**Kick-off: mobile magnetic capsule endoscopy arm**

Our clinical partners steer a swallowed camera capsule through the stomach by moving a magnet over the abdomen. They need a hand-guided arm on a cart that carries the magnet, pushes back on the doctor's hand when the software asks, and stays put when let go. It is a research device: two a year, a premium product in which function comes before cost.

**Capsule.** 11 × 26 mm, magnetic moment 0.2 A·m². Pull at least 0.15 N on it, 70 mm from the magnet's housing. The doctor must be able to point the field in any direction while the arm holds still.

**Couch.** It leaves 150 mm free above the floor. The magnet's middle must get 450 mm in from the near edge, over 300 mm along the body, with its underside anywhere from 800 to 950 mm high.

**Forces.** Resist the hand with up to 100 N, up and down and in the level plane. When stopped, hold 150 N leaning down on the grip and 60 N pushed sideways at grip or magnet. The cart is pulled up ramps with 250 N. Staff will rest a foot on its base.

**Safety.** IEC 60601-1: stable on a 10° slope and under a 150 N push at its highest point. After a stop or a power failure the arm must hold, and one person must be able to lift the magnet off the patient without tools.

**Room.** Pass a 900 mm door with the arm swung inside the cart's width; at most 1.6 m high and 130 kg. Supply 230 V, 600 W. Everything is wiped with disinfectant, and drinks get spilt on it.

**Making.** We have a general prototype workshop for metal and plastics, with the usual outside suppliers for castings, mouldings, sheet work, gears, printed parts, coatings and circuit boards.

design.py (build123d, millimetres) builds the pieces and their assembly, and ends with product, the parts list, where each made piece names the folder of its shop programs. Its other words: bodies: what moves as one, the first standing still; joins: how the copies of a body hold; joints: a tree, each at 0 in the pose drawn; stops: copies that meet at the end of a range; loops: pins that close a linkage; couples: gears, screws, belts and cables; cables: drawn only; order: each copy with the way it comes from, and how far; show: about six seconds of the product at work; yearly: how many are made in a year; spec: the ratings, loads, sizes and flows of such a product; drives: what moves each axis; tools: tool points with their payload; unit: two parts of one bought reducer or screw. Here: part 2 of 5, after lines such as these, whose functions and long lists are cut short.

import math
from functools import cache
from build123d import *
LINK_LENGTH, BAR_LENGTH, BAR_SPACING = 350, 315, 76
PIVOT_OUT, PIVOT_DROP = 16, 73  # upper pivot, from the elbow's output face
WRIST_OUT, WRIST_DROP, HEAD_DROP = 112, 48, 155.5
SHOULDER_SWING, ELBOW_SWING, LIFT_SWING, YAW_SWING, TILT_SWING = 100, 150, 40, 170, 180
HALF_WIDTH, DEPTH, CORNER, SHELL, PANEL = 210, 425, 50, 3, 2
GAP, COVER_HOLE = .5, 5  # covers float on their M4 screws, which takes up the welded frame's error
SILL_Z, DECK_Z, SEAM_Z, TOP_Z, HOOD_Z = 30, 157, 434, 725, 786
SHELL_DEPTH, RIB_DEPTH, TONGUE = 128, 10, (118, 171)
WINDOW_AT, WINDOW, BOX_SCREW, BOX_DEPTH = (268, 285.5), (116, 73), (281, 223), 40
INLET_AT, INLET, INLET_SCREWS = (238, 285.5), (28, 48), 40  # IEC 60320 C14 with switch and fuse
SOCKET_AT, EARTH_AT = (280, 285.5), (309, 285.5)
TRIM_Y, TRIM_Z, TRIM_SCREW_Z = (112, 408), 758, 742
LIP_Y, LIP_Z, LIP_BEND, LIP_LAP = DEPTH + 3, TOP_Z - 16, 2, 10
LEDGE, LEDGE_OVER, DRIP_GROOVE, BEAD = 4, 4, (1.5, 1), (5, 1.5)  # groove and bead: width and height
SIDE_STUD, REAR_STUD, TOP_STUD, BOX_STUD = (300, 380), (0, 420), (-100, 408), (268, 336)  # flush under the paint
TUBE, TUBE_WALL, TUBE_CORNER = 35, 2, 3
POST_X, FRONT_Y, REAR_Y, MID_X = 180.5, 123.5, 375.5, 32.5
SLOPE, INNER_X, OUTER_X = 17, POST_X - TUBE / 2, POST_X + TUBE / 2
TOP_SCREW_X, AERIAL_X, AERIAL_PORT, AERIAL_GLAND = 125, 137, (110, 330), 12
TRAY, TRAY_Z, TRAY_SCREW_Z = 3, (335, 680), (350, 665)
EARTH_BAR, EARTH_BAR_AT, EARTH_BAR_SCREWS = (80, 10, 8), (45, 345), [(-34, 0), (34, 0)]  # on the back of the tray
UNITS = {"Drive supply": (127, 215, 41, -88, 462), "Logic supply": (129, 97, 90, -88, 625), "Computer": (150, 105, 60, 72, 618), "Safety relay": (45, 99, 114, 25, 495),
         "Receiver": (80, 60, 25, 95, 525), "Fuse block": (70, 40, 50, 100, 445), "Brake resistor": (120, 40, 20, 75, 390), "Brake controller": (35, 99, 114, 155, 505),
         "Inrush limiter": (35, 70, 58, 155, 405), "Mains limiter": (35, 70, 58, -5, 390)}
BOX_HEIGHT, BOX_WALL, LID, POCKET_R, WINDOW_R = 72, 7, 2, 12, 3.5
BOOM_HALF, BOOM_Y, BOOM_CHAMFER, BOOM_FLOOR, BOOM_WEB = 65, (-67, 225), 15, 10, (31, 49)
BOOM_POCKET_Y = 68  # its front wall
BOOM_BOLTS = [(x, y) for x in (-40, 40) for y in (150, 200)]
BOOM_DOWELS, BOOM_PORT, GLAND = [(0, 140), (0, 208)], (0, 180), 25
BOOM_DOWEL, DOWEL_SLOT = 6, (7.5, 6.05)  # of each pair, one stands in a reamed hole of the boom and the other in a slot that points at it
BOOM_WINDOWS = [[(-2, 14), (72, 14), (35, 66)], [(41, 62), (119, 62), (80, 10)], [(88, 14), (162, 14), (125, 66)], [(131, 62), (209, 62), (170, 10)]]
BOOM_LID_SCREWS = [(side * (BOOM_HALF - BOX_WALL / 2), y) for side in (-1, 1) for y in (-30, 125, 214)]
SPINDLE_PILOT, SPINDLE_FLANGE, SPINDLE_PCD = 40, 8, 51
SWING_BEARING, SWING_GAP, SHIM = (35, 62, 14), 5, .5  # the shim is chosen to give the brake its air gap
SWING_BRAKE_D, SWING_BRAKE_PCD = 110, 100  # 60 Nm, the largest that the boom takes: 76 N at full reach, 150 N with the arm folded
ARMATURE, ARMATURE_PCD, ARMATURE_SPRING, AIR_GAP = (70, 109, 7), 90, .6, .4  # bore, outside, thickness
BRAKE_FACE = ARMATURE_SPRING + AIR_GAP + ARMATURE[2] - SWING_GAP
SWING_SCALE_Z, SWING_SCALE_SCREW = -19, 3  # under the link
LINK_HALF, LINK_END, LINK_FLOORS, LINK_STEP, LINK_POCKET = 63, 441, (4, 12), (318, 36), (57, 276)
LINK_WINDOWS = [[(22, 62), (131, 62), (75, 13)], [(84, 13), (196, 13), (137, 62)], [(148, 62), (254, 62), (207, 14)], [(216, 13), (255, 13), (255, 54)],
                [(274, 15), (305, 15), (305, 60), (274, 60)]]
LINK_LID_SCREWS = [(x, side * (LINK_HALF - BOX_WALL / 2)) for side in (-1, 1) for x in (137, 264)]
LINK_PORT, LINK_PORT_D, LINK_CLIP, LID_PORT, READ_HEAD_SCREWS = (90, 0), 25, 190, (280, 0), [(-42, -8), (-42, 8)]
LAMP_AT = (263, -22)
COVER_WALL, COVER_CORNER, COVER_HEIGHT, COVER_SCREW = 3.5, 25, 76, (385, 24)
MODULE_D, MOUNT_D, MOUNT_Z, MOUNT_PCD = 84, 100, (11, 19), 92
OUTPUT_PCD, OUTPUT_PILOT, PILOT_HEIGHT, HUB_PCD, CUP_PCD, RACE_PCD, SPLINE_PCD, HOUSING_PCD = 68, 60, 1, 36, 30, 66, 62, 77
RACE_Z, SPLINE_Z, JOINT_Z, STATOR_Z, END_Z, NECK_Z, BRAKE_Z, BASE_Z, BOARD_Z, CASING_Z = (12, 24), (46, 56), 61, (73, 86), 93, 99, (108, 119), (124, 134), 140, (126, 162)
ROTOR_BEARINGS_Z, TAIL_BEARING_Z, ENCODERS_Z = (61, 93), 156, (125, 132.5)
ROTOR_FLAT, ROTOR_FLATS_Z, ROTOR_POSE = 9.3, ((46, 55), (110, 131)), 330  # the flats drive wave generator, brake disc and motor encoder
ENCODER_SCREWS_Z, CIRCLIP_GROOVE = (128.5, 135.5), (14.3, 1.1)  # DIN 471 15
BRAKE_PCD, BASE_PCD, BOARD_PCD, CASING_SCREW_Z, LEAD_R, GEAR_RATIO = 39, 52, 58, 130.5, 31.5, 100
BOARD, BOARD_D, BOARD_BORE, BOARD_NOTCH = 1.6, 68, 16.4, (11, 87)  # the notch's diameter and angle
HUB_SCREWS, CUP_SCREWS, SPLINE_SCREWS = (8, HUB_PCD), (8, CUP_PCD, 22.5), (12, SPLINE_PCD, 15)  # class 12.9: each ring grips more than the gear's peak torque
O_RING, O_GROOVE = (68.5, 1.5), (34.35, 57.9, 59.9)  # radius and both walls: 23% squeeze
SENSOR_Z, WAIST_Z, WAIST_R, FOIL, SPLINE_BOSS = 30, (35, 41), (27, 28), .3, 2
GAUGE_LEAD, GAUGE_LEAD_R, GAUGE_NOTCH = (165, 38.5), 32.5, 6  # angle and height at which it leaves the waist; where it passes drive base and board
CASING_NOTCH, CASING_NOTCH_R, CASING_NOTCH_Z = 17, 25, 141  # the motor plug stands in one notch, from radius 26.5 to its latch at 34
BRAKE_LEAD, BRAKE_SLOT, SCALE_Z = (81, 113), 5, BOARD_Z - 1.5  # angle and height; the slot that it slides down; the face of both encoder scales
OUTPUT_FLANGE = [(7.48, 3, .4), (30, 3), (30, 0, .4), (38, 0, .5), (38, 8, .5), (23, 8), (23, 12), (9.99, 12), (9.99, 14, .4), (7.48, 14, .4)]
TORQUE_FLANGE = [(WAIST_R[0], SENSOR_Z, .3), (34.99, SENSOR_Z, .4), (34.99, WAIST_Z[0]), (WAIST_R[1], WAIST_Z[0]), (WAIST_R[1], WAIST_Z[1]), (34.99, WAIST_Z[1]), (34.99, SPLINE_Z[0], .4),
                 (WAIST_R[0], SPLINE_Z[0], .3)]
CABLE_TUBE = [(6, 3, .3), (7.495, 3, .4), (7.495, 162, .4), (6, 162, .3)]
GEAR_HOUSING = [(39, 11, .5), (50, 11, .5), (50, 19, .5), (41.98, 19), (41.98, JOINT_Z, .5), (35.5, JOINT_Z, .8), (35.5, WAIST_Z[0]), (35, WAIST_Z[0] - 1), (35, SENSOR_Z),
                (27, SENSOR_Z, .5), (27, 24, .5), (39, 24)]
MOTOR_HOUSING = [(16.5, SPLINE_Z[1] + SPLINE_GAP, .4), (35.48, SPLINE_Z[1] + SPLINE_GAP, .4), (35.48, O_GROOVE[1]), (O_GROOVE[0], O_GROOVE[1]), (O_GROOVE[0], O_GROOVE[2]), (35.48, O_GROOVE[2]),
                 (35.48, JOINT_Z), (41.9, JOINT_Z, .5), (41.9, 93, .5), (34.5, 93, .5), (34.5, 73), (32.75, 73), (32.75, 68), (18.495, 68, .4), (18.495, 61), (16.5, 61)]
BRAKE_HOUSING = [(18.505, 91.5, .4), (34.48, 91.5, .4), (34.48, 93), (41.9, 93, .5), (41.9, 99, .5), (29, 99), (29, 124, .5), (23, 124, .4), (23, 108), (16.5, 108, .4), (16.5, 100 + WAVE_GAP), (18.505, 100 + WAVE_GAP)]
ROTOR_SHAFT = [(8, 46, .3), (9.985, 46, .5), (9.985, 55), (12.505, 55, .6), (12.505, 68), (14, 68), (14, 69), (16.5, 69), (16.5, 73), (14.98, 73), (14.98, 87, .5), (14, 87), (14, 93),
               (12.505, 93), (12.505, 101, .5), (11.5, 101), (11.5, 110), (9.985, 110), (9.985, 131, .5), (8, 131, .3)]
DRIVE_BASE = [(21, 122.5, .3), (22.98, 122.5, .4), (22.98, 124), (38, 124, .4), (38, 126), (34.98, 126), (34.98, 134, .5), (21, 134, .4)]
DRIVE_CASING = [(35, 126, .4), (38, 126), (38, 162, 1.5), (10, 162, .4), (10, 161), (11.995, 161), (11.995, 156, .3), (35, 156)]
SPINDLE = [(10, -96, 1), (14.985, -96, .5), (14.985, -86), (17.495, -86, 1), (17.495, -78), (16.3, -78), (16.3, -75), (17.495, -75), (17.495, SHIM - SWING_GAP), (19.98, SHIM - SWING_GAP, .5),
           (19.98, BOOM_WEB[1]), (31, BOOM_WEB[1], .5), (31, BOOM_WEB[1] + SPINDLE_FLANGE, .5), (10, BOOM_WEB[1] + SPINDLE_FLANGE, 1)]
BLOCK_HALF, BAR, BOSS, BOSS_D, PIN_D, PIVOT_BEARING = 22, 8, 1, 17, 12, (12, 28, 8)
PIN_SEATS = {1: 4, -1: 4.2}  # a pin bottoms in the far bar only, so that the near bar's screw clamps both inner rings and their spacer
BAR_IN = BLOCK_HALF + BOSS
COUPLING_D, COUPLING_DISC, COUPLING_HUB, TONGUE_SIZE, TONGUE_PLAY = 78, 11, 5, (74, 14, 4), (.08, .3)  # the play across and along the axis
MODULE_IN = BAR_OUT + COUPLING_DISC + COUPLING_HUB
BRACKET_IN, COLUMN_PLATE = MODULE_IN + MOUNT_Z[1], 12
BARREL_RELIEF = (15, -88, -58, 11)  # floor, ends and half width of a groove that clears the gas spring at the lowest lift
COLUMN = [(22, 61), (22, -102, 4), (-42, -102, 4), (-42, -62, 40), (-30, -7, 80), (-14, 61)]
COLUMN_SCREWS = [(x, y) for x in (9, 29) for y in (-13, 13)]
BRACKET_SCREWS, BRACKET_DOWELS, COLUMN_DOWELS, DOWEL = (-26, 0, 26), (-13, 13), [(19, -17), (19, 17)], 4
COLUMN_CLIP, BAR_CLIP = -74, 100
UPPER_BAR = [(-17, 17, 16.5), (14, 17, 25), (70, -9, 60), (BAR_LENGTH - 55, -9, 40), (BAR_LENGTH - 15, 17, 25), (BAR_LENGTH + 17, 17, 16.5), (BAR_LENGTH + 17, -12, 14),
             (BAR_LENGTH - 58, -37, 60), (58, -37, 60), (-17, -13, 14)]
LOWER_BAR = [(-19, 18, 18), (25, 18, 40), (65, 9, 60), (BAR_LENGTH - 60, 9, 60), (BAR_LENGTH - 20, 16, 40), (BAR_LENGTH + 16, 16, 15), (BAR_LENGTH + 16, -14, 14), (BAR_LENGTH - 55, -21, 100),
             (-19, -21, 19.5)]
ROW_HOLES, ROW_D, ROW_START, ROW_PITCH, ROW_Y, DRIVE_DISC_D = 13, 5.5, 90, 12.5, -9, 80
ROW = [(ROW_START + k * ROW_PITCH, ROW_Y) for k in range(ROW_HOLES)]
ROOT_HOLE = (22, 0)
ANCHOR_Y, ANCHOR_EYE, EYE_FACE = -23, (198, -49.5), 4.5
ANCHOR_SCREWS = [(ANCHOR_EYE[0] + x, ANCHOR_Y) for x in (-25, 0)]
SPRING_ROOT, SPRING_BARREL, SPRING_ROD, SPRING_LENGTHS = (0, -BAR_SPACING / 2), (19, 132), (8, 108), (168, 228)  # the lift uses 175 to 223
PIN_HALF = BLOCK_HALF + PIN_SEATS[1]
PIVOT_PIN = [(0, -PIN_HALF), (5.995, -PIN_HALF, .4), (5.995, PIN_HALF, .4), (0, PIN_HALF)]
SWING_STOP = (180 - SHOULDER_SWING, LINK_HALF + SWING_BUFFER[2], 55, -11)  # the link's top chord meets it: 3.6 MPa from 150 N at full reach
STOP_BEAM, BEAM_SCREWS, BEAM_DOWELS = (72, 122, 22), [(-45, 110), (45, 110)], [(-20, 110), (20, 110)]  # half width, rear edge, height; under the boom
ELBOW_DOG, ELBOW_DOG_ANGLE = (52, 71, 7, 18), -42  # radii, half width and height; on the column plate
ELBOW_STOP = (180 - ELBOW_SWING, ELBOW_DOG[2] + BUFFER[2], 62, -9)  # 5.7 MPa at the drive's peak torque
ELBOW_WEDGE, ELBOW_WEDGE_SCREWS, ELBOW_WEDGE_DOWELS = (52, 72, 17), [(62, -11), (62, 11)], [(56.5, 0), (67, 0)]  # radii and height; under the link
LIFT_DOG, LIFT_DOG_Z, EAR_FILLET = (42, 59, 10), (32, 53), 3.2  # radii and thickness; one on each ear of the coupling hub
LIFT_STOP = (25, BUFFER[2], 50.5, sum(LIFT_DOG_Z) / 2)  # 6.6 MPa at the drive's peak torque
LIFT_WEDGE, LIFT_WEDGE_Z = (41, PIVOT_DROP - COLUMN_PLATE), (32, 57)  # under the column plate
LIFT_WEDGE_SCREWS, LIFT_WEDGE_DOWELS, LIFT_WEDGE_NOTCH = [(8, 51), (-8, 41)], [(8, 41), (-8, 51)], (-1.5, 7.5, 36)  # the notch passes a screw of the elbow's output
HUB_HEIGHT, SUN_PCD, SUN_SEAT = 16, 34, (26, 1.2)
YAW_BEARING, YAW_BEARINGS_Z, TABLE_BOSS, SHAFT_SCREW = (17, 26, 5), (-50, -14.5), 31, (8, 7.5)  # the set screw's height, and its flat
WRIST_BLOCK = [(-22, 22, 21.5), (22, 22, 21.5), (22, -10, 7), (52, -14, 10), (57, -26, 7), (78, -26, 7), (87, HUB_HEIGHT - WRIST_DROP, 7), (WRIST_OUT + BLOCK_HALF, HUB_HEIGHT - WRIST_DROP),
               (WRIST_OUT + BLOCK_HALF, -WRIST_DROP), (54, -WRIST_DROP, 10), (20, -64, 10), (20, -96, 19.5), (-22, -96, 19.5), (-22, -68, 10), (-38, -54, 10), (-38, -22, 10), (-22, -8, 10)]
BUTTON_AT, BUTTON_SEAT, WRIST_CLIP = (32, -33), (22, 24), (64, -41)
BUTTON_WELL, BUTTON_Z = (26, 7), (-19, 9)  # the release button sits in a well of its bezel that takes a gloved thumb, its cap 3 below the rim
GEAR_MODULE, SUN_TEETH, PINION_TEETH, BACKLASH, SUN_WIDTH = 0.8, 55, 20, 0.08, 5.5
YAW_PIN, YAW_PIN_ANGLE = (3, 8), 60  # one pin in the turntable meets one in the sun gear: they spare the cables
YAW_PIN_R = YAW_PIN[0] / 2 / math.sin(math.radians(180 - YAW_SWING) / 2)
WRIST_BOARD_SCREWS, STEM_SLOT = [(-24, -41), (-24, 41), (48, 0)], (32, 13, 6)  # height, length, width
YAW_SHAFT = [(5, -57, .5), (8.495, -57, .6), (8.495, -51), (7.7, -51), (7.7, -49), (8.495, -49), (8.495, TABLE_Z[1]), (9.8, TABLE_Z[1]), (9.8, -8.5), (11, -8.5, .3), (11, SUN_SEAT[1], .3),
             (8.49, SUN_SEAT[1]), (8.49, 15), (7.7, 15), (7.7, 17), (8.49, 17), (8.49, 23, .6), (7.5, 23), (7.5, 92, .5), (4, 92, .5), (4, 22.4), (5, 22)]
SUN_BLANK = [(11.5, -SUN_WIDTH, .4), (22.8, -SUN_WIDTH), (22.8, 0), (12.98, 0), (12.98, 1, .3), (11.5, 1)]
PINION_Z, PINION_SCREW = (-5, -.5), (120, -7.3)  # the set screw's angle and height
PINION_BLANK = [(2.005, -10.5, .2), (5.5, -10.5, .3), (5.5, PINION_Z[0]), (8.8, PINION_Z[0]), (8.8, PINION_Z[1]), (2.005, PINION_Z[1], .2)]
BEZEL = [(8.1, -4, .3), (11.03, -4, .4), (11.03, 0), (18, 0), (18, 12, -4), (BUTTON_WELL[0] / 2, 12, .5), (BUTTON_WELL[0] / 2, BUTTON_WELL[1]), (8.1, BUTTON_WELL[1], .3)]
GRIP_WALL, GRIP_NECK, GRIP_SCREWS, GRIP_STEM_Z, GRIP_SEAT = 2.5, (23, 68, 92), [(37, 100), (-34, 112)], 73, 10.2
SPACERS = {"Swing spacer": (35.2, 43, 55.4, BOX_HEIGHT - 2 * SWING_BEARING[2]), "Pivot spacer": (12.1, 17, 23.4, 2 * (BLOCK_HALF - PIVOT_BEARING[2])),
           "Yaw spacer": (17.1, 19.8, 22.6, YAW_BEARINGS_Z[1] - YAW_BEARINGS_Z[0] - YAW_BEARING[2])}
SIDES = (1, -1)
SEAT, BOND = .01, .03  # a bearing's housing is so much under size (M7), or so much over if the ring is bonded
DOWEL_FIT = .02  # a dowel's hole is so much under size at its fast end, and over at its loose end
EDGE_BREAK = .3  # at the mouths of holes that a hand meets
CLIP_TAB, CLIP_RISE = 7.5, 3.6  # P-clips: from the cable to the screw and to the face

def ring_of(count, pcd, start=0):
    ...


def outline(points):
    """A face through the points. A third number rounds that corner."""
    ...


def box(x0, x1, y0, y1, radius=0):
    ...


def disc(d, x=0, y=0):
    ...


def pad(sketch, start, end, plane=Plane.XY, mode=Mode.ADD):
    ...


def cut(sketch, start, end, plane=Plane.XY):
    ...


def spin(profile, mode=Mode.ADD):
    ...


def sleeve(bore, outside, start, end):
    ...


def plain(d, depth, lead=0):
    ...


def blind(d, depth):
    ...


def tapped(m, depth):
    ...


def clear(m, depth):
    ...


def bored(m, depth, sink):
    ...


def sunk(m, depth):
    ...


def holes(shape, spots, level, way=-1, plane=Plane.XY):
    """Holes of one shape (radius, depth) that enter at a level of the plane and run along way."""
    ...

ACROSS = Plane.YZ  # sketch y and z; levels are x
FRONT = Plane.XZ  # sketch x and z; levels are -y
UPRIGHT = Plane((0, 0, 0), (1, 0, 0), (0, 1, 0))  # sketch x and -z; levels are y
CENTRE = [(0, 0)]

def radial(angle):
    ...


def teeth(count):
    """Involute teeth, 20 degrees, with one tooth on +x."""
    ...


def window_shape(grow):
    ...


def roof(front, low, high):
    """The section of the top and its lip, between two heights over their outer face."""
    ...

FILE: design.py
TRIM_SCREWS = [(y, TRIM_SCREW_Z) for y in (FRONT_Y, (FRONT_Y + REAR_Y) / 2, REAR_Y)]  # the middle one is a spare fixing point, with a nut


def ledge(side):
    edge, groove = HALF_WIDTH + LEDGE_OVER, HALF_WIDTH + 1
    with BuildPart() as part:
        pad(roof(SHELL_DEPTH + GAP, DEPTH + GAP - LIP_Y, 0), INNER_X, edge, ACROSS)
        pad(box(INNER_X, edge, SHELL_DEPTH + GAP, DEPTH + GAP), TOP_Z - LEDGE, TOP_Z - PANEL)
        cut(box(groove, groove + DRIP_GROOVE[0], SHELL_DEPTH, DEPTH + GAP), TOP_Z - LEDGE, TOP_Z - LEDGE + DRIP_GROOVE[1])
        pad(box(TRIM_Y[0], TRIM_Y[1], TOP_Z + GAP, TRIM_Z, 2), OUTER_X, OUTER_X + 4, ACROSS)
        pad(box(SHELL_DEPTH + 15, TRIM_Y[1], TOP_Z - 1, TOP_Z + 3), OUTER_X, OUTER_X + 4, ACROSS)
        for y in (FRONT_Y, REAR_Y):
            cut(box(INNER_X - 1, OUTER_X, y - TUBE / 2 - GAP, y + TUBE / 2 + GAP), TOP_Z - LEDGE, TOP_Z)
        holes(plain(COVER_HOLE, 4), TRIM_SCREWS, OUTER_X + 4, plane=ACROSS)
        if side < 0:
            mirror(about=Plane.YZ, mode=Mode.REPLACE)
    return part.part


def make_right_ledge():
    return ledge(1)


def make_left_ledge():
    return ledge(-1)


BOX_FLOOR = HALF_WIDTH - PANEL - BOX_DEPTH + 6
INLET_SPOTS = [(INLET_AT[0] + side * INLET_SCREWS / 2, INLET_AT[1]) for side in SIDES]


def make_socket_box():
    seat, (y, z) = HALF_WIDTH - PANEL, INLET_AT
    with BuildPart() as part:
        pad(window_shape(2), seat - BOX_DEPTH, seat, ACROSS)
        pad(window_shape(-GAP), seat, HALF_WIDTH, ACROSS)
        pad(box(BOX_SCREW[0] - 8, BOX_SCREW[0] + 8, BOX_SCREW[1] - 8, WINDOW_AT[1], 6), seat - 10, seat, ACROSS)
        pad(box(BOX_STUD[0] - 15, BOX_STUD[0] + 15, WINDOW_AT[1], BOX_STUD[1] + 8, 6), seat - 4, seat, ACROSS)
        holes(plain(COVER_HOLE, 4), [BOX_STUD], seat, plane=ACROSS)
        cut(window_shape(-2.5), BOX_FLOOR, HALF_WIDTH, ACROSS)
        cut(box(y - INLET[0] / 2, y + INLET[0] / 2, z - INLET[1] / 2, z + INLET[1] / 2, 1), seat - BOX_DEPTH, BOX_FLOOR, ACROSS)
        holes(plain(2.3, 6), INLET_SPOTS, BOX_FLOOR, plane=ACROSS)
        holes(plain(22.3, 6), [SOCKET_AT], BOX_FLOOR, plane=ACROSS)
        holes(plain(6.4, 6), [EARTH_AT], BOX_FLOOR, plane=ACROSS)
        holes(plain(2.7, 10), [BOX_SCREW], seat, plane=ACROSS)
    return part.part


# ================================================================ electrics in the cabinet
def unit_holes(name):
    return [(0, side * (UNITS[name][1] / 2 - 12)) for side in SIDES] if UNITS[name][1] > 60 else [(side * (UNITS[name][0] / 2 - 12), 0) for side in SIDES]


TRAY_SCREWS = [(side * POST_X, z) for side in SIDES for z in TRAY_SCREW_Z]


def make_tray():
    with BuildPart() as part:
        pad(box(-OUTER_X + 4, OUTER_X - 4, *TRAY_Z, 6), 0, TRAY, FRONT)
        holes(plain(COVER_HOLE, TRAY), TRAY_SCREWS, TRAY, plane=FRONT)
        holes(clear(4, TRAY), [(EARTH_BAR_AT[0] + x, EARTH_BAR_AT[1]) for x, z in EARTH_BAR_SCREWS], TRAY, plane=FRONT)
        holes(clear(4, TRAY), [(UNITS[name][3] + x, UNITS[name][4] + z) for name in UNITS for x, z in unit_holes(name)], TRAY, plane=FRONT)
    return part.part


def tray_unit(name):
    """A closed case with cooling ribs and a terminal strip along its lower edge."""
    wide, high, deep = UNITS[name][:3]
    with BuildPart() as part:
        pad(box(-wide / 2, wide / 2, -high / 2, high / 2, 2), 0, deep, FRONT)
        for k in range(-int(wide / 30), int(wide / 30) + 1):
            cut(box(12 * k - 2.5, 12 * k + 2.5, 18 - high / 2, high / 2), deep - 3, deep, FRONT)
        cut(box(4 - wide / 2, wide / 2 - 4, -high / 2, 12 - high / 2), deep - 8, deep, FRONT)
        holes(plain(4, 8), unit_holes(name), 0, 1, FRONT)
    return part.part


def make_transformer():
    with BuildPart() as part:
        spin([(4.5, 0), (80, 0, -14), (80, 70, -14), (55, 70), (55, 72), (4.5, 72)])
    return part.part


def make_inlet():
    with BuildPart() as part:
        pad(box(-INLET_SCREWS / 2 - 4.5, INLET_SCREWS / 2 + 4.5, -27, 27, 4), 0, 2.5)
        pad(box(.2 - INLET[0] / 2, INLET[0] / 2 - .2, .2 - INLET[1] / 2, INLET[1] / 2 - .2, 2), -32, 0)
        cut(outline([(-12, -22), (12, -22), (12, -11), (7, -6), (-7, -6), (-12, -11)]), -14, 2.5)
        for x, y in ((-7, -16), (7, -16), (0, -12)):
            pad(box(x - 1, x + 1, y - 2, y + 2), -14, -1)
        pad(box(-10, 10, 8, 21, 1), 2.5, 6)
        holes(plain(3.2, 2.5), [(side * INLET_SCREWS / 2, 0) for side in SIDES], 2.5)
    return part.part


def make_network_socket():
    with BuildPart() as part:
        spin([(0, -28), (9, -28), (9, -14), (11, -14), (11, 0), (14, 0), (14, 4, 1), (0, 4)])
        cut(box(-6, 6, -5, 5), -10, 4)
    return part.part


def make_earth_pin():
    with BuildPart() as part:
        spin([(0, -25), (3, -25), (3, 0), (7, 0), (7, 3), (3, 3), (3, 20, 1), (0, 20)])
    return part.part


def make_stop_button():
    with BuildPart() as part:
        spin([(0, -45), (9.5, -45), (9.5, -12), (11, -12), (11, 0), (15, 0), (15, 14), (10, 14), (10, 20), (20, 20), (20, 32, -7), (0, 32)])
    return part.part


def make_system_switch():
    with BuildPart() as part:
        spin([(0, -45), (9.5, -45), (9.5, -12), (11, -12), (11, 0), (15, 0), (15, 11, 1), (0, 11)])
        pad(box(-3.5, 3.5, -13, 13, 3), 11, 25)
    return part.part


def make_earth_lug(m):
    with BuildPart() as part:
        pad(box(-m, 10, -m, m, m - 1), 0, 1)
        pad(box(8, 16, -2.5, 2.5, .5), 0, 5)
        holes(plain(m + .4, 1), CENTRE, 1)
    return part.part


def make_earth_bar():
    long, high, deep = EARTH_BAR
    with BuildPart() as part:
        pad(box(-long / 2, long / 2, -high / 2, high / 2), -deep, 0, FRONT)
        holes(plain(4, deep), EARTH_BAR_SCREWS, 0, plane=FRONT)
        holes(plain(4.5, 1), [(10 * way, 0) for way in range(-2, 3)], -deep, 1, FRONT)
    return part.part


def make_stud():
    with BuildPart() as part:
        spin([(0, 0), (2, 0), (2, 12, .45), (0, 12)])
    return part.part


def make_grommet(hole, wall):
    r = hole / 2
    with BuildPart() as part:
        spin([(r - 2, -wall - 1.5, .5), (r + .8, -wall - 1.5, .5), (r + .8, -wall), (r, -wall), (r, 0), (r + 2, 0), (r + 2, 1.5, .5), (r - 2, 1.5, .5)])
    return part.part


def make_gland():
    with BuildPart() as part:
        with BuildSketch():
            RegularPolygon(15, 6, major_radius=False)
        extrude(amount=6)
        spin([(0, -16), (GLAND / 2, -16, .8), (GLAND / 2, 6), (14.5, 6), (14.5, 22, -4), (0, 22)])
        holes(plain(17, 38), CENTRE, 22)
    return part.part


def make_aerial_gland():
    with BuildPart() as part:
        with BuildSketch():
            RegularPolygon(7.5, 6, major_radius=False)
        extrude(amount=4)
        spin([(0, -8), (AERIAL_GLAND / 2, -8, .6), (AERIAL_GLAND / 2, 6), (8, 6), (8, 20, -4), (0, 20)])
        holes(plain(3.6, 28), CENTRE, 20)
    return part.part


def make_cable_clip():
    with BuildPart() as part:
        pad(box(-1, CLIP_TAB + 4, 0, 2), -4, 4, ACROSS)
        pad(disc(2 * CLIP_RISE - .2, 0, CLIP_RISE), -4, 4, ACROSS)
        cut(disc(5.1, 0, CLIP_RISE), -4, 4, ACROSS)
        holes(clear(3, 2), [(0, CLIP_TAB)], 2)
    return part.part


def make_aerial():
    with BuildPart() as part:
        pad(box(-14, 14, -12, 12, 2), -4, 0)
    return part.part


def make_ring_nut(thread):
    with BuildPart() as part:
        with BuildSketch():
            RegularPolygon(.65 * thread, 8)
            Circle(thread / 2, mode=Mode.SUBTRACT)
        extrude(amount=5)
    return part.part


# ================================================================ boom, shoulder and upper link
SWING_BRAKE_SCREWS, ARMATURE_SCREWS, ARMATURE_RIVETS = ring_of(4, SWING_BRAKE_PCD, 45), ring_of(3, ARMATURE_PCD, 60), ring_of(3, ARMATURE_PCD)
UNDER_THE_LINK = Plane(Pos(LINK_LENGTH, 0) * Rot(0, 0, ELBOW_DOG_ANGLE + 180))  # on the elbow's axis, x toward its wedge


def boom_plan():
    (front, rear), c = BOOM_Y, BOOM_CHAMFER
    return outline([(-BOOM_HALF, rear, 4), (-BOOM_HALF, front + c, 4), (c - BOOM_HALF, front, 4), (BOOM_HALF - c, front, 4), (BOOM_HALF, front + c, 4), (BOOM_HALF, rear, 4)])


def make_boom():
    inner = BOOM_HALF - BOX_WALL
    with BuildPart() as part:
        pad(boom_plan(), 0, BOX_HEIGHT)
        cut(outline([(-inner, BOOM_Y[0] + BOX_WALL, 28), (inner, BOOM_Y[0] + BOX_WALL, 28), (inner, BOOM_Y[1] - BOX_WALL, POCKET_R), (-inner, BOOM_Y[1] - BOX_WALL, POCKET_R)]), BOOM_WEB[1], BOX_HEIGHT)
        cut(box(-inner, inner, BOOM_POCKET_Y, BOOM_Y[1] - BOX_WALL, POCKET_R), BOOM_FLOOR, BOX_HEIGHT)
        for side in SIDES:
            for corners in BOOM_WINDOWS:
                cut(outline([(*p, WINDOW_R) for p in corners]), side * (inner - 1), side * BOOM_HALF, ACROSS)
        holes(plain(SWING_BRAKE_D, BOOM_WEB[0], .6), CENTRE, 0, 1)
        holes(plain(SPINDLE_PILOT, BOOM_WEB[1] - BOOM_WEB[0], .6), CENTRE, BOOM_WEB[1])
        holes(tapped(5, 13), ring_of(6, SPINDLE_PCD), BOOM_WEB[1])
        holes(clear(5, BOOM_WEB[1] - BOOM_WEB[0]), SWING_BRAKE_SCREWS, BOOM_WEB[1])
        holes(plain(5, BOOM_WEB[1] - BOOM_WEB[0]), [(0, SWING_BRAKE_PCD / 2)], BOOM_WEB[1])
        holes(clear(8, BOOM_FLOOR), BOOM_BOLTS + BEAM_SCREWS, 0, 1)
        for first, second in (BOOM_DOWELS, BEAM_DOWELS):
            holes(plain(BOOM_DOWEL + DOWEL_FIT, BOOM_FLOOR), [first], 0, 1)
            with BuildSketch():
                with Locations(second):
                    SlotOverall(*DOWEL_SLOT, rotation=math.degrees(math.atan2(second[1] - first[1], second[0] - first[0])))
            extrude(amount=BOOM_FLOOR, mode=Mode.SUBTRACT)
        holes(plain(GLAND + .4, BOOM_FLOOR), [BOOM_PORT], 0, 1)
        holes(tapped(3, 6), BOOM_LID_SCREWS, BOX_HEIGHT)
    return part.part


def make_boom_lid():
    with BuildPart() as part:
        pad(boom_plan(), 0, LID)
        holes(clear(3, LID), BOOM_LID_SCREWS, LID)
    return part.part


def make_spindle():
    with BuildPart() as part:
        spin(SPINDLE)
        holes(clear(5, SPINDLE_FLANGE), ring_of(6, SPINDLE_PCD), BOOM_WEB[1] + SPINDLE_FLANGE)
    return part.part


def make_swing_brake():
    with BuildPart() as part:
        spin([(26, BRAKE_FACE), (SWING_BRAKE_D / 2 - .05, BRAKE_FACE), (SWING_BRAKE_D / 2 - .05, BOOM_WEB[0], .5), (26, BOOM_WEB[0])])
        holes(plain(5, 10), SWING_BRAKE_SCREWS, BOOM_WEB[0])
    return part.part


def make_armature_spring():
    """Three screws clamp this flat spring, and nothing else, to the link; midway between them it is riveted to the armature."""
    with BuildPart() as part:
        sleeve(ARMATURE_PCD - 16, ARMATURE_PCD + 16, 0, ARMATURE_SPRING)
        for x, y in ARMATURE_RIVETS:
            pad(disc(14, x, y), ARMATURE_SPRING, ARMATURE_SPRING + AIR_GAP)
        holes(plain(5.1, ARMATURE_SPRING), ARMATURE_SCREWS, ARMATURE_SPRING)
    return part.part


def make_swing_armature():
    """With the coil on, the spring draws it down by the air gap; the screws' heads stand free in its holes."""
    bore, outside, thickness = ARMATURE
    with BuildPart() as part:
        sleeve(bore, outside, 0, thickness)
        holes(plain(12, thickness), ARMATURE_SCREWS, thickness)
    return part.part


def spacer_profile(name):
    bore, ends, belly, length = SPACERS[name]
    neck = 2 + (belly - ends) / 2
    return [(bore / 2, 0, .3), (ends / 2, 0), (ends / 2, 2), (belly / 2, neck), (belly / 2, length - neck), (ends / 2, length - 2), (ends / 2, length), (bore / 2, length, .3)]


def spacer(name):
    with BuildPart() as part:
        spin(spacer_profile(name))
    return part.part


def make_swing_spacer():
    return spacer("Swing spacer")


def make_locknut():
    with BuildPart() as part:
        spin([(17.5, 0), (22, 0), (26, -2), (26, -8), (17.5, -8)])
        with BuildSketch(Plane.XY.offset(-8)):
            with PolarLocations(26, 4):
                Rectangle(4, 5)
        extrude(amount=8, mode=Mode.SUBTRACT)
    return part.part


def make_swing_scale():
    with BuildPart() as part:
        spin([(15, 0), (21, 0), (21, 6), (29, 6), (29, 10), (15, 10)])
        holes(plain(3, 7), [(0, SWING_SCALE_SCREW)], 21, plane=ACROSS)
    return part.part


def make_read_head():
    with BuildPart() as part:
        pad(box(-47, -36, -13, 13, 2), -5, 0)
        pad(box(-38, -29.6, -4.5, 4.5), -17, -2)
        holes(clear(3, 5), READ_HEAD_SCREWS, 0)
    return part.part


def make_upper_link():
    inner, (bore, outside, width) = LINK_HALF - BOX_WALL, SWING_BEARING
    end = COVER_CORNER - COVER_WALL
    with BuildPart() as part:
        pad(outline([(0, -LINK_HALF), (LINK_END, -LINK_HALF, end), (LINK_END, LINK_HALF, end), (0, LINK_HALF)]), 0, BOX_HEIGHT)
        pad(disc(2 * LINK_HALF), 0, BOX_HEIGHT)
        cut(box(LINK_POCKET[0], LINK_END - BOX_WALL, -inner, inner, POCKET_R + 3), LINK_FLOORS[1], BOX_HEIGHT)
        cut(box(*LINK_POCKET, -inner, inner, POCKET_R + 3), LINK_FLOORS[0], BOX_HEIGHT)
        cut(box(LINK_STEP[0], LINK_END, -LINK_HALF, LINK_HALF), LINK_STEP[1], BOX_HEIGHT)
        for side in SIDES:
            for corners in LINK_WINDOWS:
                cut(outline([(*p, WINDOW_R) for p in corners]), side * (inner - 1), side * LINK_HALF, FRONT)
            holes(plain(3, BOX_WALL), [COVER_SCREW], side * LINK_HALF, -side, FRONT)
        holes(plain(outside - 6, BOX_HEIGHT), CENTRE, BOX_HEIGHT)
        holes(plain(outside + BOND, width, .6), CENTRE, BOX_HEIGHT)
        holes(plain(outside + BOND, width, .6), CENTRE, 0, 1)
        holes(plain(MODULE_D, LINK_FLOORS[1], .6), [(LINK_LENGTH, 0)], 0, 1)
        holes(plain(4, LINK_FLOORS[1]), [(LINK_LENGTH + x, y) for x, y in ring_of(6, MOUNT_PCD)], 0, 1)
        holes(plain(LINK_PORT_D, LINK_FLOORS[0]), [LINK_PORT], 0, 1)
        holes(plain(3, LINK_FLOORS[0]), [(LINK_CLIP, side * (CLIP_RISE + CLIP_TAB)) for side in SIDES], 0, 1)
        holes(plain(16.2, LINK_FLOORS[0]), [LAMP_AT], 0, 1)
        holes(tapped(3, 7), READ_HEAD_SCREWS, 0, 1)
        holes(tapped(5, 13), ARMATURE_SCREWS, BOX_HEIGHT)
        holes(tapped(3, 6), LINK_LID_SCREWS, BOX_HEIGHT)
        holes(plain(5, LINK_FLOORS[1]), ELBOW_WEDGE_SCREWS, 0, 1, UNDER_THE_LINK)
        holes(plain(DOWEL + DOWEL_FIT, LINK_FLOORS[1]), ELBOW_WEDGE_DOWELS, 0, 1, UNDER_THE_LINK)
    return part.part


def make_link_lid():
    with BuildPart() as part:
        pad(box(LINK_POCKET[0] - 1, LINK_STEP[0] - .3, -LINK_HALF, LINK_HALF, 2), 0, LID)
        cut(disc(MODULE_D + 2, LINK_LENGTH), 0, LID)
        cut(box(LID_PORT[0] - 12, LINK_LENGTH, -12, 12, 11), 0, LID)
        holes(clear(3, LID), LINK_LID_SCREWS, LID)
    return part.part


def make_elbow_cover():
    def plan(grow):
        half, corner = LINK_HALF + grow, COVER_CORNER - COVER_WALL + grow
        return outline([(LINK_STEP[0] + .3, -half), (LINK_END + grow, -half, corner), (LINK_END + grow, half, corner), (LINK_STEP[0] + .3, half)])

    with BuildPart() as part:
        pad(plan(COVER_WALL), 0, COVER_HEIGHT)
        fillet([e for e in part.faces().sort_by(Axis.Z)[-1].edges() if e.center().X > LINK_STEP[0] + 1], 2)
        cut(plan(GAP), 0, COVER_HEIGHT - SHELL)
        cut(disc(MODULE_D + 2, LINK_LENGTH), 0, COVER_HEIGHT)
        for side in SIDES:
            pad(disc(12, *COVER_SCREW), side * LINK_HALF, side * (LINK_HALF + 1), FRONT)
            holes(clear(3, COVER_WALL), [COVER_SCREW], side * (LINK_HALF + COVER_WALL), -side, FRONT)
    return part.part


def make_lamp():
    with BuildPart() as part:
        spin([(0, -17), (13, -17, -10), (13, 0), (8, 0), (8, 20), (0, 20)])
    return part.part


# ================================================================ joint module
GAUGE_PASSAGE = ring_of(1, HOUSING_PCD, GAUGE_LEAD[0])


def make_output_flange():
    with BuildPart() as part:
        spin(OUTPUT_FLANGE)
        holes(bored(4, 9, 4), ring_of(*HUB_SCREWS), 3, 1)
        holes(plain(4, 8), ring_of(8, OUTPUT_PCD, 22.5), 0, 1)
    return part.part


def make_torque_flange():
    with BuildPart() as part:
        spin(TORQUE_FLANGE)
        holes(plain(3, WAIST_Z[0] - SENSOR_Z), ring_of(*SPLINE_SCREWS), SENSOR_Z, 1)
        holes(plain(3, SPLINE_Z[0] - WAIST_Z[1]), ring_of(*SPLINE_SCREWS), SPLINE_Z[0])
    return part.part


def make_gauge_foil():
    with BuildPart() as part:
        sleeve(2 * WAIST_R[1], 2 * (WAIST_R[1] + FOIL), WAIST_Z[0] + .5, WAIST_Z[1] - .5)
    return part.part


def make_cable_tube():
    with BuildPart() as part:
        spin(CABLE_TUBE)
        d, width = CIRCLIP_GROOVE
        spin([(d / 2, ENCODERS_Z[1] - width), (8, ENCODERS_Z[1] - width), (8, ENCODERS_Z[1]), (d / 2, ENCODERS_Z[1])], Mode.SUBTRACT)
    return part.part


def make_circlip():
    with BuildPart() as part:
        pad(disc(17.4, -.5), -1, 0)
        pad(box(7, 10.7, -4.2, 4.2, 1.5), -1, 0)
        cut(disc(CIRCLIP_GROOVE[0]), -1, 0)
        cut(box(0, 12, -.7, .7), -1, 0)
        holes(plain(1.7, 1), [(8.9, side * 2.4) for side in SIDES], 0)
    return part.part


def make_gear_housing():
    with BuildPart() as part:
        spin(GEAR_HOUSING)
        holes(clear(4, 8), ring_of(6, MOUNT_PCD), MOUNT_Z[0], 1)
        holes(plain(3, SENSOR_Z - RACE_Z[1]), ring_of(6, RACE_PCD), RACE_Z[1], 1)
        holes(bored(3, SENSOR_Z - RACE_Z[1], 3.2), ring_of(*SPLINE_SCREWS), RACE_Z[1], 1)
        holes(tapped(3, 8.5), ring_of(6, HOUSING_PCD), JOINT_Z)
        holes(plain(5, 8), [(0, GAUGE_LEAD[1])], MODULE_D / 2, plane=radial(GAUGE_LEAD[0]))  # filled with silicone once the gauge lead is in
        holes(plain(3.1, JOINT_Z - GAUGE_LEAD[1]), GAUGE_PASSAGE, JOINT_Z)
    return part.part


def make_motor_housing():
    with BuildPart() as part:
        spin(MOTOR_HOUSING)
        holes(clear(3, END_Z - JOINT_Z), ring_of(6, HOUSING_PCD) + GAUGE_PASSAGE, END_Z)
    return part.part

def make_brake_housing():
    with BuildPart() as part:
        spin(BRAKE_HOUSING)
        holes(clear(3, NECK_Z - END_Z), ring_of(6, HOUSING_PCD) + GAUGE_PASSAGE, END_Z, 1)
        holes(plain(4, 7.5), [(0, LEAD_R)], NECK_Z)
        cut(box(-BRAKE_SLOT / 2, BRAKE_SLOT / 2, BRAKE_LEAD[1] - 2, BASE_Z[0]), 22, 30, radial(BRAKE_LEAD[0]))
        holes(tapped(2.5, 5.7), ring_of(3, BRAKE_PCD), BRAKE_Z[0])
        holes(tapped(3, 8), ring_of(3, BASE_PCD), BASE_Z[0])
    return part.part


def make_rotor_shaft():
    with BuildPart() as part:
        spin(ROTOR_SHAFT)
        for low, high in ROTOR_FLATS_Z:
            cut(box(-5, 5, low, high), ROTOR_FLAT, 11, ACROSS)
    return part.part


CASING_SCREW_ANGLES = (30, 150, 270)


def make_drive_base():
    with BuildPart() as part:
        spin(DRIVE_BASE)
        holes(sunk(3, 10), ring_of(3, BASE_PCD), BASE_Z[1])
        holes(plain(3, 10), ring_of(3, BOARD_PCD, 60), BASE_Z[1])
        holes(plain(4, 10), [(0, LEAD_R)], BASE_Z[1])
        holes(plain(2.5, 10), ring_of(1, 2 * LEAD_R, BRAKE_LEAD[0]) + ring_of(1, 2 * GAUGE_LEAD_R, GAUGE_LEAD[0]), BASE_Z[1])
        holes(plain(4, 15), [(0, ENCODER_SCREWS_Z[0])], 35, plane=radial(ROTOR_POSE))  # for the key of the motor encoder's set screw
        for angle in CASING_SCREW_ANGLES:
            holes(tapped(3, 6.5), [(0, CASING_SCREW_Z)], 35, plane=radial(angle))
    return part.part


def make_drive_casing():
    with BuildPart() as part:
        spin(DRIVE_CASING)
        with BuildSketch(Plane.XY.offset(CASING_NOTCH_Z)):
            with PolarLocations(CASING_NOTCH_R + 10, 6):
                RectangleRounded(20, CASING_NOTCH, 3.5)
        extrude(amount=CASING_Z[1] - CASING_NOTCH_Z, mode=Mode.SUBTRACT)
        for angle in CASING_SCREW_ANGLES:
            holes(sunk(3, 3.5), [(0, CASING_SCREW_Z)], 38, plane=radial(angle))
    return part.part


def make_driver_board():
    with BuildPart() as part:
        pad(disc(BOARD_D), 0, BOARD)
        holes(plain(BOARD_BORE, BOARD), CENTRE, BOARD)
        holes(plain(BOARD_NOTCH[0], BOARD), ring_of(1, BOARD_D - 2, BOARD_NOTCH[1]), BOARD)
        holes(plain(GAUGE_NOTCH, BOARD), ring_of(1, BOARD_D, GAUGE_LEAD[0]), BOARD)
        holes(plain(3.2, BOARD), ring_of(3, BOARD_PCD, 60), BOARD)
    return part.part


def make_lead_sleeve():
    with BuildPart() as part:
        sleeve(3.4, 3.96, END_Z - 1.5, BASE_Z[1] + 1)
    return part.part


def make_gauge_bush():
    with BuildPart() as part:
        sleeve(2.4, 3.36, END_Z, NECK_Z + 2)
    return part.part


def make_board_spacer():
    with BuildPart() as part:
        sleeve(3.2, 6, 0, BOARD_Z - BASE_Z[1])
    return part.part


def make_roller_inner_ring():
    with BuildPart() as part:
        sleeve(20, 50, *RACE_Z)
        holes(plain(4, 12), ring_of(*HUB_SCREWS) + ring_of(*CUP_SCREWS), RACE_Z[1])
    return part.part


def make_roller_outer_ring():
    with BuildPart() as part:
        spin([(25.05, RACE_Z[0]), (39, RACE_Z[0], .4), (39, RACE_Z[1], .4), (27, RACE_Z[1]), (25.05, RACE_Z[1] - .5)])
        holes(bored(3, 12, 3.5), ring_of(6, RACE_PCD), RACE_Z[0], 1)
    return part.part


def make_flexspline():
    with BuildPart() as part:
        spin([(8.5, 22), (9.99, 22), (9.99, 24), (20, 24), (20, 26), (25.5, 26, -1.5), (25.5, 55), (24.7, 55), (24.7, 26.8, -.7), (20, 26.8), (20, 29), (8.5, 29)])
        holes(clear(4, 5), ring_of(*CUP_SCREWS), 29)
    return part.part


def make_circular_spline():
    boss, low = WAIST_R[0] - .01, SPLINE_Z[0] - SPLINE_BOSS
    with BuildPart() as part:
        spin([(25.7, low), (boss, low, .3), (boss, SPLINE_Z[0]), (34.99, SPLINE_Z[0], .4), (34.99, SPLINE_Z[1], .4), (25.7, SPLINE_Z[1])])
        holes(bored(3, 10, 3.2), ring_of(*SPLINE_SCREWS), SPLINE_Z[1])
    return part.part


def bore_flat(low, high):
    """The flat in a bore that goes on the rotor shaft."""
    pad(box(-4, 4, low, high), ROTOR_FLAT + .02, 10.5, ACROSS)


def make_wave_generator():
    with BuildPart() as part:
        spin([(10, 46), (24.5, 46, .8), (24.5, 54), (13, 54), (13, 55), (10, 55)])
        bore_flat(*ROTOR_FLATS_Z[0])
    return part.part


def make_stator():
    low, high = STATOR_Z
    with BuildPart() as part:
        spin([(22.5, low - 4), (32, low - 4, -2), (32, low), (34.48, low), (34.48, high), (32, high), (32, high + 4, -2), (22.5, high + 4), (22.5, high), (21.5, high), (21.5, low), (22.5, low)])
    return part.part


def make_rotor():
    with BuildPart() as part:
        sleeve(30, 42, *STATOR_Z)
    return part.part


def make_shaft_seal():
    with BuildPart() as part:
        spin([(12.25, 57), (16.55, 57), (16.55, 60.5), (15, 60.5), (15, 58.2), (13.4, 58.2), (13.4, 59.5), (12.7, 59.5)])
    return part.part


def make_o_ring():
    with BuildPart() as part:
        Torus(sum(O_RING) / 2, O_RING[1] / 2)
    return part.part


def make_motor_brake():
    with BuildPart() as part:
        sleeve(25, 45.9, *BRAKE_Z)
        holes(clear(2.5, 11), ring_of(3, BRAKE_PCD), BRAKE_Z[1])
    return part.part


def make_brake_disc():
    """Its hub lies between the shaft's shoulder and the motor encoder."""
    low, high = ROTOR_FLATS_Z[1][0], ENCODERS_Z[0]
    with BuildPart() as part:
        spin([(10, low), (12, low), (12, BRAKE_Z[1] + .15), (16.5, BRAKE_Z[1] + .15), (16.5, 121), (12, 121), (12, high), (10, high)])
        bore_flat(low, high)
    return part.part


def make_motor_encoder():
    low, ring = ENCODERS_Z[0], SCALE_Z - 4
    with BuildPart() as part:
        spin([(10, low), (17, low), (17, ring), (22, ring), (22, SCALE_Z), (15, SCALE_Z), (15, low + 6), (10, low + 6)])
        holes(plain(3, 8), [(0, ENCODER_SCREWS_Z[0])], 17, plane=ACROSS)
        holes(plain(3, 8), [(0, ENCODER_SCREWS_Z[1])], 22, plane=ACROSS)  # for the key of the output encoder's set screw
    return part.part


def make_output_encoder():
    with BuildPart() as part:
        sleeve(15.02, 29, ENCODERS_Z[1], SCALE_Z)
        holes(plain(3, 8), [(0, ENCODER_SCREWS_Z[1])], 14.5, plane=ACROSS)
    return part.part


# ================================================================ column and forearm
OUTPUT_SPOTS = ring_of(8, OUTPUT_PCD, 22.5)
PIVOTS = [(0, 0), (0, -BAR_SPACING)]


def over_lift_wedge(spots):
    return [(PIVOT_OUT - y, -z) for y, z in spots]


def make_column_plate():
    inner, outer, half, height = ELBOW_DOG
    with BuildPart() as part:
        pad(outline([(-42, 42, 41.5), (-42, -BRACKET_IN, 16), (PIVOT_OUT + 42, -BRACKET_IN, 3), (PIVOT_OUT + 42, 42, 41.5)]), -COLUMN_PLATE, 0)
        pad(disc(OUTPUT_PILOT - .04), 0, PILOT_HEIGHT)
        pad(Rot(0, 0, ELBOW_DOG_ANGLE) * box(inner, outer, -half, half, 1), 0, height)
        holes(plain(14, COLUMN_PLATE + PILOT_HEIGHT), CENTRE, PILOT_HEIGHT)
        cut(box(-22, 3, -7, 7, 6.5), -COLUMN_PLATE, PILOT_HEIGHT)
        holes(clear(4, COLUMN_PLATE), OUTPUT_SPOTS[1:-1], 0)
        holes(bored(5, COLUMN_PLATE + PILOT_HEIGHT, PILOT_HEIGHT + 5.5), COLUMN_SCREWS + over_lift_wedge(LIFT_WEDGE_SCREWS), PILOT_HEIGHT)
        holes(tapped(5, 10), [(PIVOT_OUT + x, -COLUMN_PLATE / 2) for x in BRACKET_SCREWS], BRACKET_IN, plane=FRONT)
        holes(plain(DOWEL + DOWEL_FIT, COLUMN_PLATE + PILOT_HEIGHT), COLUMN_DOWELS + over_lift_wedge(LIFT_WEDGE_DOWELS), PILOT_HEIGHT)
        holes(blind(DOWEL - DOWEL_FIT, 9), [(PIVOT_OUT + x, -COLUMN_PLATE / 2) for x in BRACKET_DOWELS], BRACKET_IN, plane=FRONT)
    return part.part


def pivot_bores():
    bore, outside, width = PIVOT_BEARING
    holes(plain(outside - 4, 2 * BLOCK_HALF), PIVOTS, BLOCK_HALF)
    for side in SIDES:
        holes(plain(outside - SEAT, width, .5), PIVOTS, side * BLOCK_HALF, -side)


def make_column():
    x, y = SPRING_ROOT
    with BuildPart() as part:
        pad(outline(COLUMN), -BLOCK_HALF, BLOCK_HALF)
        pivot_bores()
        cut(outline([(x - 11, y - 11.5, 9), (x + 3, y - 11.5, 9), (x + 30, y - 47), (x + 30, y + 37), (x + 3, y + 10, 9), (x - 11, y + 10, 9)]), -BLOCK_HALF, EYE_FACE)
        floor, low, high, half = BARREL_RELIEF
        cut(box(low, high, -half, half, 6), floor, COLUMN[0][0], ACROSS)
        holes(plain(6, BLOCK_HALF - EYE_FACE), [SPRING_ROOT], EYE_FACE, 1)
        holes(tapped(5, 12), [(x - PIVOT_OUT, y) for x, y in COLUMN_SCREWS], PIVOT_DROP - COLUMN_PLATE, plane=UPRIGHT)
        holes(blind(DOWEL - DOWEL_FIT, 9), [(x - PIVOT_OUT, y) for x, y in COLUMN_DOWELS], PIVOT_DROP - COLUMN_PLATE, plane=UPRIGHT)
        holes(tapped(3, 5.5), [(COLUMN_CLIP, side * (CLIP_RISE + CLIP_TAB)) for side in SIDES], COLUMN[2][0], 1, ACROSS)
    return part.part


BRACKET_ROW = PIVOT_DROP - COLUMN_PLATE / 2


def make_module_bracket():
    edge = MOUNT_D / 2 + 2
    with BuildPart() as part:
        pad(outline([(-42, PIVOT_DROP, 3), (-edge, 20, 60), (-edge, -edge, edge - .5), (edge, -edge, edge - .5), (edge, 20, 60), (42, PIVOT_DROP, 3)]), 0, COLUMN_PLATE)
        holes(plain(MODULE_D, COLUMN_PLATE, .6), CENTRE, 0, 1)
        holes(plain(4, COLUMN_PLATE), ring_of(6, MOUNT_PCD), 0, 1)
        holes(clear(5, COLUMN_PLATE), [(x, BRACKET_ROW) for x in BRACKET_SCREWS], 0, 1)
        holes(plain(DOWEL + DOWEL_FIT, COLUMN_PLATE), [(x, BRACKET_ROW) for x in BRACKET_DOWELS], 0, 1)
    return part.part


BAR_ENDS = [(0, 0), (BAR_LENGTH, 0)]


def tongue():
    length, width = TONGUE_SIZE[0], TONGUE_SIZE[1] - TONGUE_PLAY[0]
    return box(-length / 2, length / 2, -width / 2, width / 2, 2)


def make_coupling_disc():
    """z = 0 is the drive bar's outer face. The slots cross, so the disc slides to take up any offset between the two axes."""
    half, play = TONGUE_SIZE[1] / 2, TONGUE_PLAY[1]
    with BuildPart() as part:
        pad(disc(COUPLING_D), play, COUPLING_DISC - play)
        cut(box(-COUPLING_D, COUPLING_D, -half, half), 0, TONGUE_SIZE[2] + play)
        cut(box(-half, half, -COUPLING_D, COUPLING_D), COUPLING_DISC - TONGUE_SIZE[2] - play, COUPLING_DISC)
    return part.part


def make_coupling_hub():
    """z = 0 is the module's output face, and x is up with the bars level. A dog on each ear ends the lift, ahead of the coupling."""
    radius, (inner, outer, thick), (low, high) = COUPLING_D / 2, LIFT_DOG, LIFT_DOG_Z
    tangent = math.atan2(thick, outer) + math.acos(radius / math.hypot(outer, thick))
    ears = {side: Rot(0, 0, side * (LIFT_SWING + LIFT_STOP[0])) for side in SIDES}
    with BuildPart() as part:
        pad(disc(COUPLING_D), -COUPLING_HUB, 0)
        for side, ear in ears.items():
            pad(ear * outline([(0, 0), (outer, 0), (outer, side * thick), (radius * math.cos(tangent), side * radius * math.sin(tangent))]), -COUPLING_HUB, 0)
            fillet(part.edges().filter_by(Axis.Z).sort_by_distance((ear * Pos(radius, 0)).position)[0], EAR_FILLET)
        for side, ear in ears.items():
            pad(ear * box(inner, outer, 0, side * thick), low - MODULE_IN, high - MODULE_IN)
        pad(disc(OUTPUT_PILOT - .04), 0, PILOT_HEIGHT)
        pad(tongue(), -COUPLING_HUB - TONGUE_SIZE[2], -COUPLING_HUB)
        holes(sunk(4, COUPLING_HUB), OUTPUT_SPOTS, -COUPLING_HUB, 1)
    return part.part


def bar(shape, side, driven=False):
    """A forearm bar whose inner face is z = 0, with a boss and a pin seat at each end."""
    with BuildPart() as part:
        pad(outline(shape), 0, side * BAR)
        if driven:
            pad(disc(DRIVE_DISC_D), 0, BAR)
            fillet([e for e in part.edges().filter_by(Axis.Z) if abs(math.hypot(e.center().X, e.center().Y) - DRIVE_DISC_D / 2) < .01 and e.center().X > 0], 10)
            pad(tongue(), BAR, BAR + TONGUE_SIZE[2])
        for x, y in BAR_ENDS:
            pad(disc(BOSS_D, x, y), -side * BOSS, 0)
            thickness = BAR + TONGUE_SIZE[2] * (driven and not x)
            holes(sunk(5, thickness), [(x, y)], side * thickness, -side)
        holes(plain(PIN_D, PIN_SEATS[side], .3), BAR_ENDS, -side * BOSS, side)
        if shape is LOWER_BAR:
            for face, way in ((0, side), (side * BAR, -side)):
                holes(plain(ROW_D, BAR, EDGE_BREAK), ROW + [ROOT_HOLE], face, way)
            if side > 0:
                holes(plain(3, BAR), [(BAR_CLIP, ROW_Y + CLIP_TAB)], 0, 1)
        else:
            holes(sunk(5, BAR), ANCHOR_SCREWS, side * BAR, -side)
    return part.part


def make_upper_bar():
    return bar(UPPER_BAR, -1)


def make_drive_bar():
    return bar(UPPER_BAR, 1, driven=True)


def make_far_lower_bar():
    return bar(LOWER_BAR, 1)


def make_near_lower_bar():
    return bar(LOWER_BAR, -1)


def make_pivot_pin():
    with BuildPart() as part:
        spin(PIVOT_PIN)
        for side in SIDES:
            holes(tapped(5, 12.5), CENTRE, side * PIN_HALF, -side)
    return part.part


def make_pivot_spacer():
    return spacer("Pivot spacer")


def make_spring_anchor():
    x, y = ANCHOR_EYE
    with BuildPart() as part:
        pad(box(ANCHOR_SCREWS[0][0] - 9, x + 12, ANCHOR_Y - 10, ANCHOR_Y + 10, 4), -BAR_IN, BAR_IN)
        pad(outline([(x - 26, ANCHOR_Y), (x - 26, ANCHOR_Y - 10), (x - 12, ANCHOR_Y - 10, 5.5), (x - 12, y - 12, 11), (x + 12, y - 12, 11), (x + 12, ANCHOR_Y)]), EYE_FACE, EYE_FACE + 12)
        holes(plain(6, 12), [ANCHOR_EYE], EYE_FACE, 1)
        for side in SIDES:
            holes(tapped(5, 10), ANCHOR_SCREWS, side * BAR_IN, -side)
    return part.part


def spring_eye():
    pad(disc(16), -4, 4)
    pad(box(0, 20, -4, 4), -4, 4)
    holes(plain(8.05, 8), CENTRE, 4)


def make_spring_rod():
    d, length = SPRING_ROD
    with BuildPart() as part:
        spring_eye()
        pad(disc(d - .1), 18, length, ACROSS)
        pad(disc(14), length - 6, length, ACROSS)
    return part.part


def make_spring_barrel():
    d, length = SPRING_BARREL
    with BuildPart() as part:
        spring_eye()
        pad(disc(d), 16, length, ACROSS)
        cut(disc(14.1), SPRING_LENGTHS[0] - SPRING_ROD[1], SPRING_LENGTHS[1] - SPRING_ROD[1] + 6, ACROSS)
        cut(disc(SPRING_ROD[0]), SPRING_LENGTHS[1] - SPRING_ROD[1], length, ACROSS)
    return part.part


# ================================================================ end stops
def wedge(stop, inner, outer):
    """Its plan about +x, between two distances from the joint's axis."""
    angle, back = math.radians(stop[0]), stop[1]
    half = lambda x: x * math.tan(angle) - back / math.cos(angle)
    return outline([(inner, -half(inner), 1), (outer, -half(outer)), (outer, half(outer)), (inner, half(inner), 1)])


def make_stop_beam():
    (half, rear, height), angle = STOP_BEAM, math.radians(SWING_STOP[0])
    nose = SWING_STOP[1] / math.sin(angle)
    end = nose + half / math.tan(angle)
    with BuildPart() as part:
        pad(outline([(0, nose), (half, end, 2), (half, rear, 8), (-half, rear, 8), (-half, end, 2)]), -height, 0)
        holes(plain(8, height), BEAM_SCREWS, 0)
        holes(blind(BOOM_DOWEL - DOWEL_FIT, 10), BEAM_DOWELS, 0)
    return part.part


def make_elbow_wedge():
    inner, outer, height = ELBOW_WEDGE
    with BuildPart() as part:
        pad(wedge(ELBOW_STOP, inner, outer), -height, 0)
        holes(bored(5, height, 7), ELBOW_WEDGE_SCREWS, -height, 1)
        holes(plain(DOWEL - DOWEL_FIT, height), ELBOW_WEDGE_DOWELS, -height, 1)
    return part.part


def make_lift_wedge():
    (inner, outer), (left, right, floor) = LIFT_WEDGE, LIFT_WEDGE_NOTCH
    with BuildPart() as part:
        pad(wedge(LIFT_STOP, inner, outer), *LIFT_WEDGE_Z)
        cut(box(inner, outer, left, right), LIFT_WEDGE_Z[0], floor)
        holes(tapped(5, 11), LIFT_WEDGE_SCREWS, outer, plane=ACROSS)
        holes(blind(DOWEL - DOWEL_FIT, 9), LIFT_WEDGE_DOWELS, outer, plane=ACROSS)
    return part.part


def make_buffer(length, width, thickness):
    with BuildPart() as part:
        pad(box(-length / 2, length / 2, -width / 2, width / 2), 0, thickness)
    return part.part


# ================================================================ wrist
def make_wrist_block():
    top, axis = HUB_HEIGHT - WRIST_DROP, [(WRIST_OUT, 0)]
    with BuildPart() as part:
        pad(outline(WRIST_BLOCK), -BLOCK_HALF, BLOCK_HALF)
        nose = WRIST_OUT + BLOCK_HALF
        pad(outline([(-50, -BLOCK_HALF), (nose, -BLOCK_HALF, BLOCK_HALF - .5), (nose, BLOCK_HALF, BLOCK_HALF - .5), (-50, BLOCK_HALF)]), -110, 30, UPRIGHT, Mode.INTERSECT)
        pivot_bores()
        holes(plain(*BUTTON_SEAT, .4), [BUTTON_AT], -BLOCK_HALF, 1)
        holes(plain(6, 2 * BLOCK_HALF), [BUTTON_AT], BLOCK_HALF)
        holes(tapped(3, 5.5), [(WRIST_CLIP[0], WRIST_CLIP[1] + CLIP_TAB)], BLOCK_HALF)
        holes(plain(YAW_BEARING[0], HUB_HEIGHT), axis, top, plane=UPRIGHT)
        holes(plain(YAW_BEARING[0], 1, .4), axis, SUN_SEAT[1] - WRIST_DROP, 1, UPRIGHT)
        holes(plain(*SUN_SEAT), axis, -WRIST_DROP, 1, UPRIGHT)
        holes(plain(4, BLOCK_HALF - SHAFT_SCREW[1]), [(WRIST_OUT, SHAFT_SCREW[0] - WRIST_DROP)], BLOCK_HALF)
        holes(sunk(3, HUB_HEIGHT), [(WRIST_OUT + x, y) for x, y in ring_of(3, SUN_PCD, 60)], top, plane=UPRIGHT)
    return part.part


def make_bezel():
    with BuildPart() as part:
        spin(BEZEL)
    return part.part


def make_release_button():
    with BuildPart() as part:
        spin([(0, BUTTON_Z[0]), (8, BUTTON_Z[0]), (8, BUTTON_WELL[1]), (9.5, BUTTON_WELL[1]), (9.5, BUTTON_Z[1], 1), (0, BUTTON_Z[1])])
    return part.part


def make_sun_gear():
    with BuildPart() as part:
        spin(SUN_BLANK)
        pad(teeth(SUN_TEETH), -8, 2, mode=Mode.INTERSECT)
        holes(plain(3, SUN_WIDTH), ring_of(3, SUN_PCD, 60), 0)
        holes(plain(YAW_PIN[0] - DOWEL_FIT, SUN_WIDTH), ring_of(1, 2 * YAW_PIN_R, YAW_PIN_ANGLE + 180), 0)
    return part.part


def make_pinion():
    with BuildPart() as part:
        spin(PINION_BLANK)
        pad(teeth(PINION_TEETH), PINION_BLANK[0][1], 0, mode=Mode.INTERSECT)
        holes(plain(3, 4.5), [(0, PINION_SCREW[1])], 5.5, plane=radial(PINION_SCREW[0]))
    return part.part


def make_yaw_shaft():
    with BuildPart() as part:
        spin(YAW_SHAFT)
        cut(box(-6, 6, SHAFT_SCREW[0] - 4, SHAFT_SCREW[0] + 4), SHAFT_SCREW[1], 9, FRONT)
        holes(plain(3, 15), [(0, GRIP_STEM_Z)], 7.5, plane=FRONT)
        with BuildSketch(FRONT):
            with Locations((0, STEM_SLOT[0])):
                SlotOverall(*STEM_SLOT[1:], rotation=90)
        extrude(amount=10, mode=Mode.SUBTRACT)
    return part.part
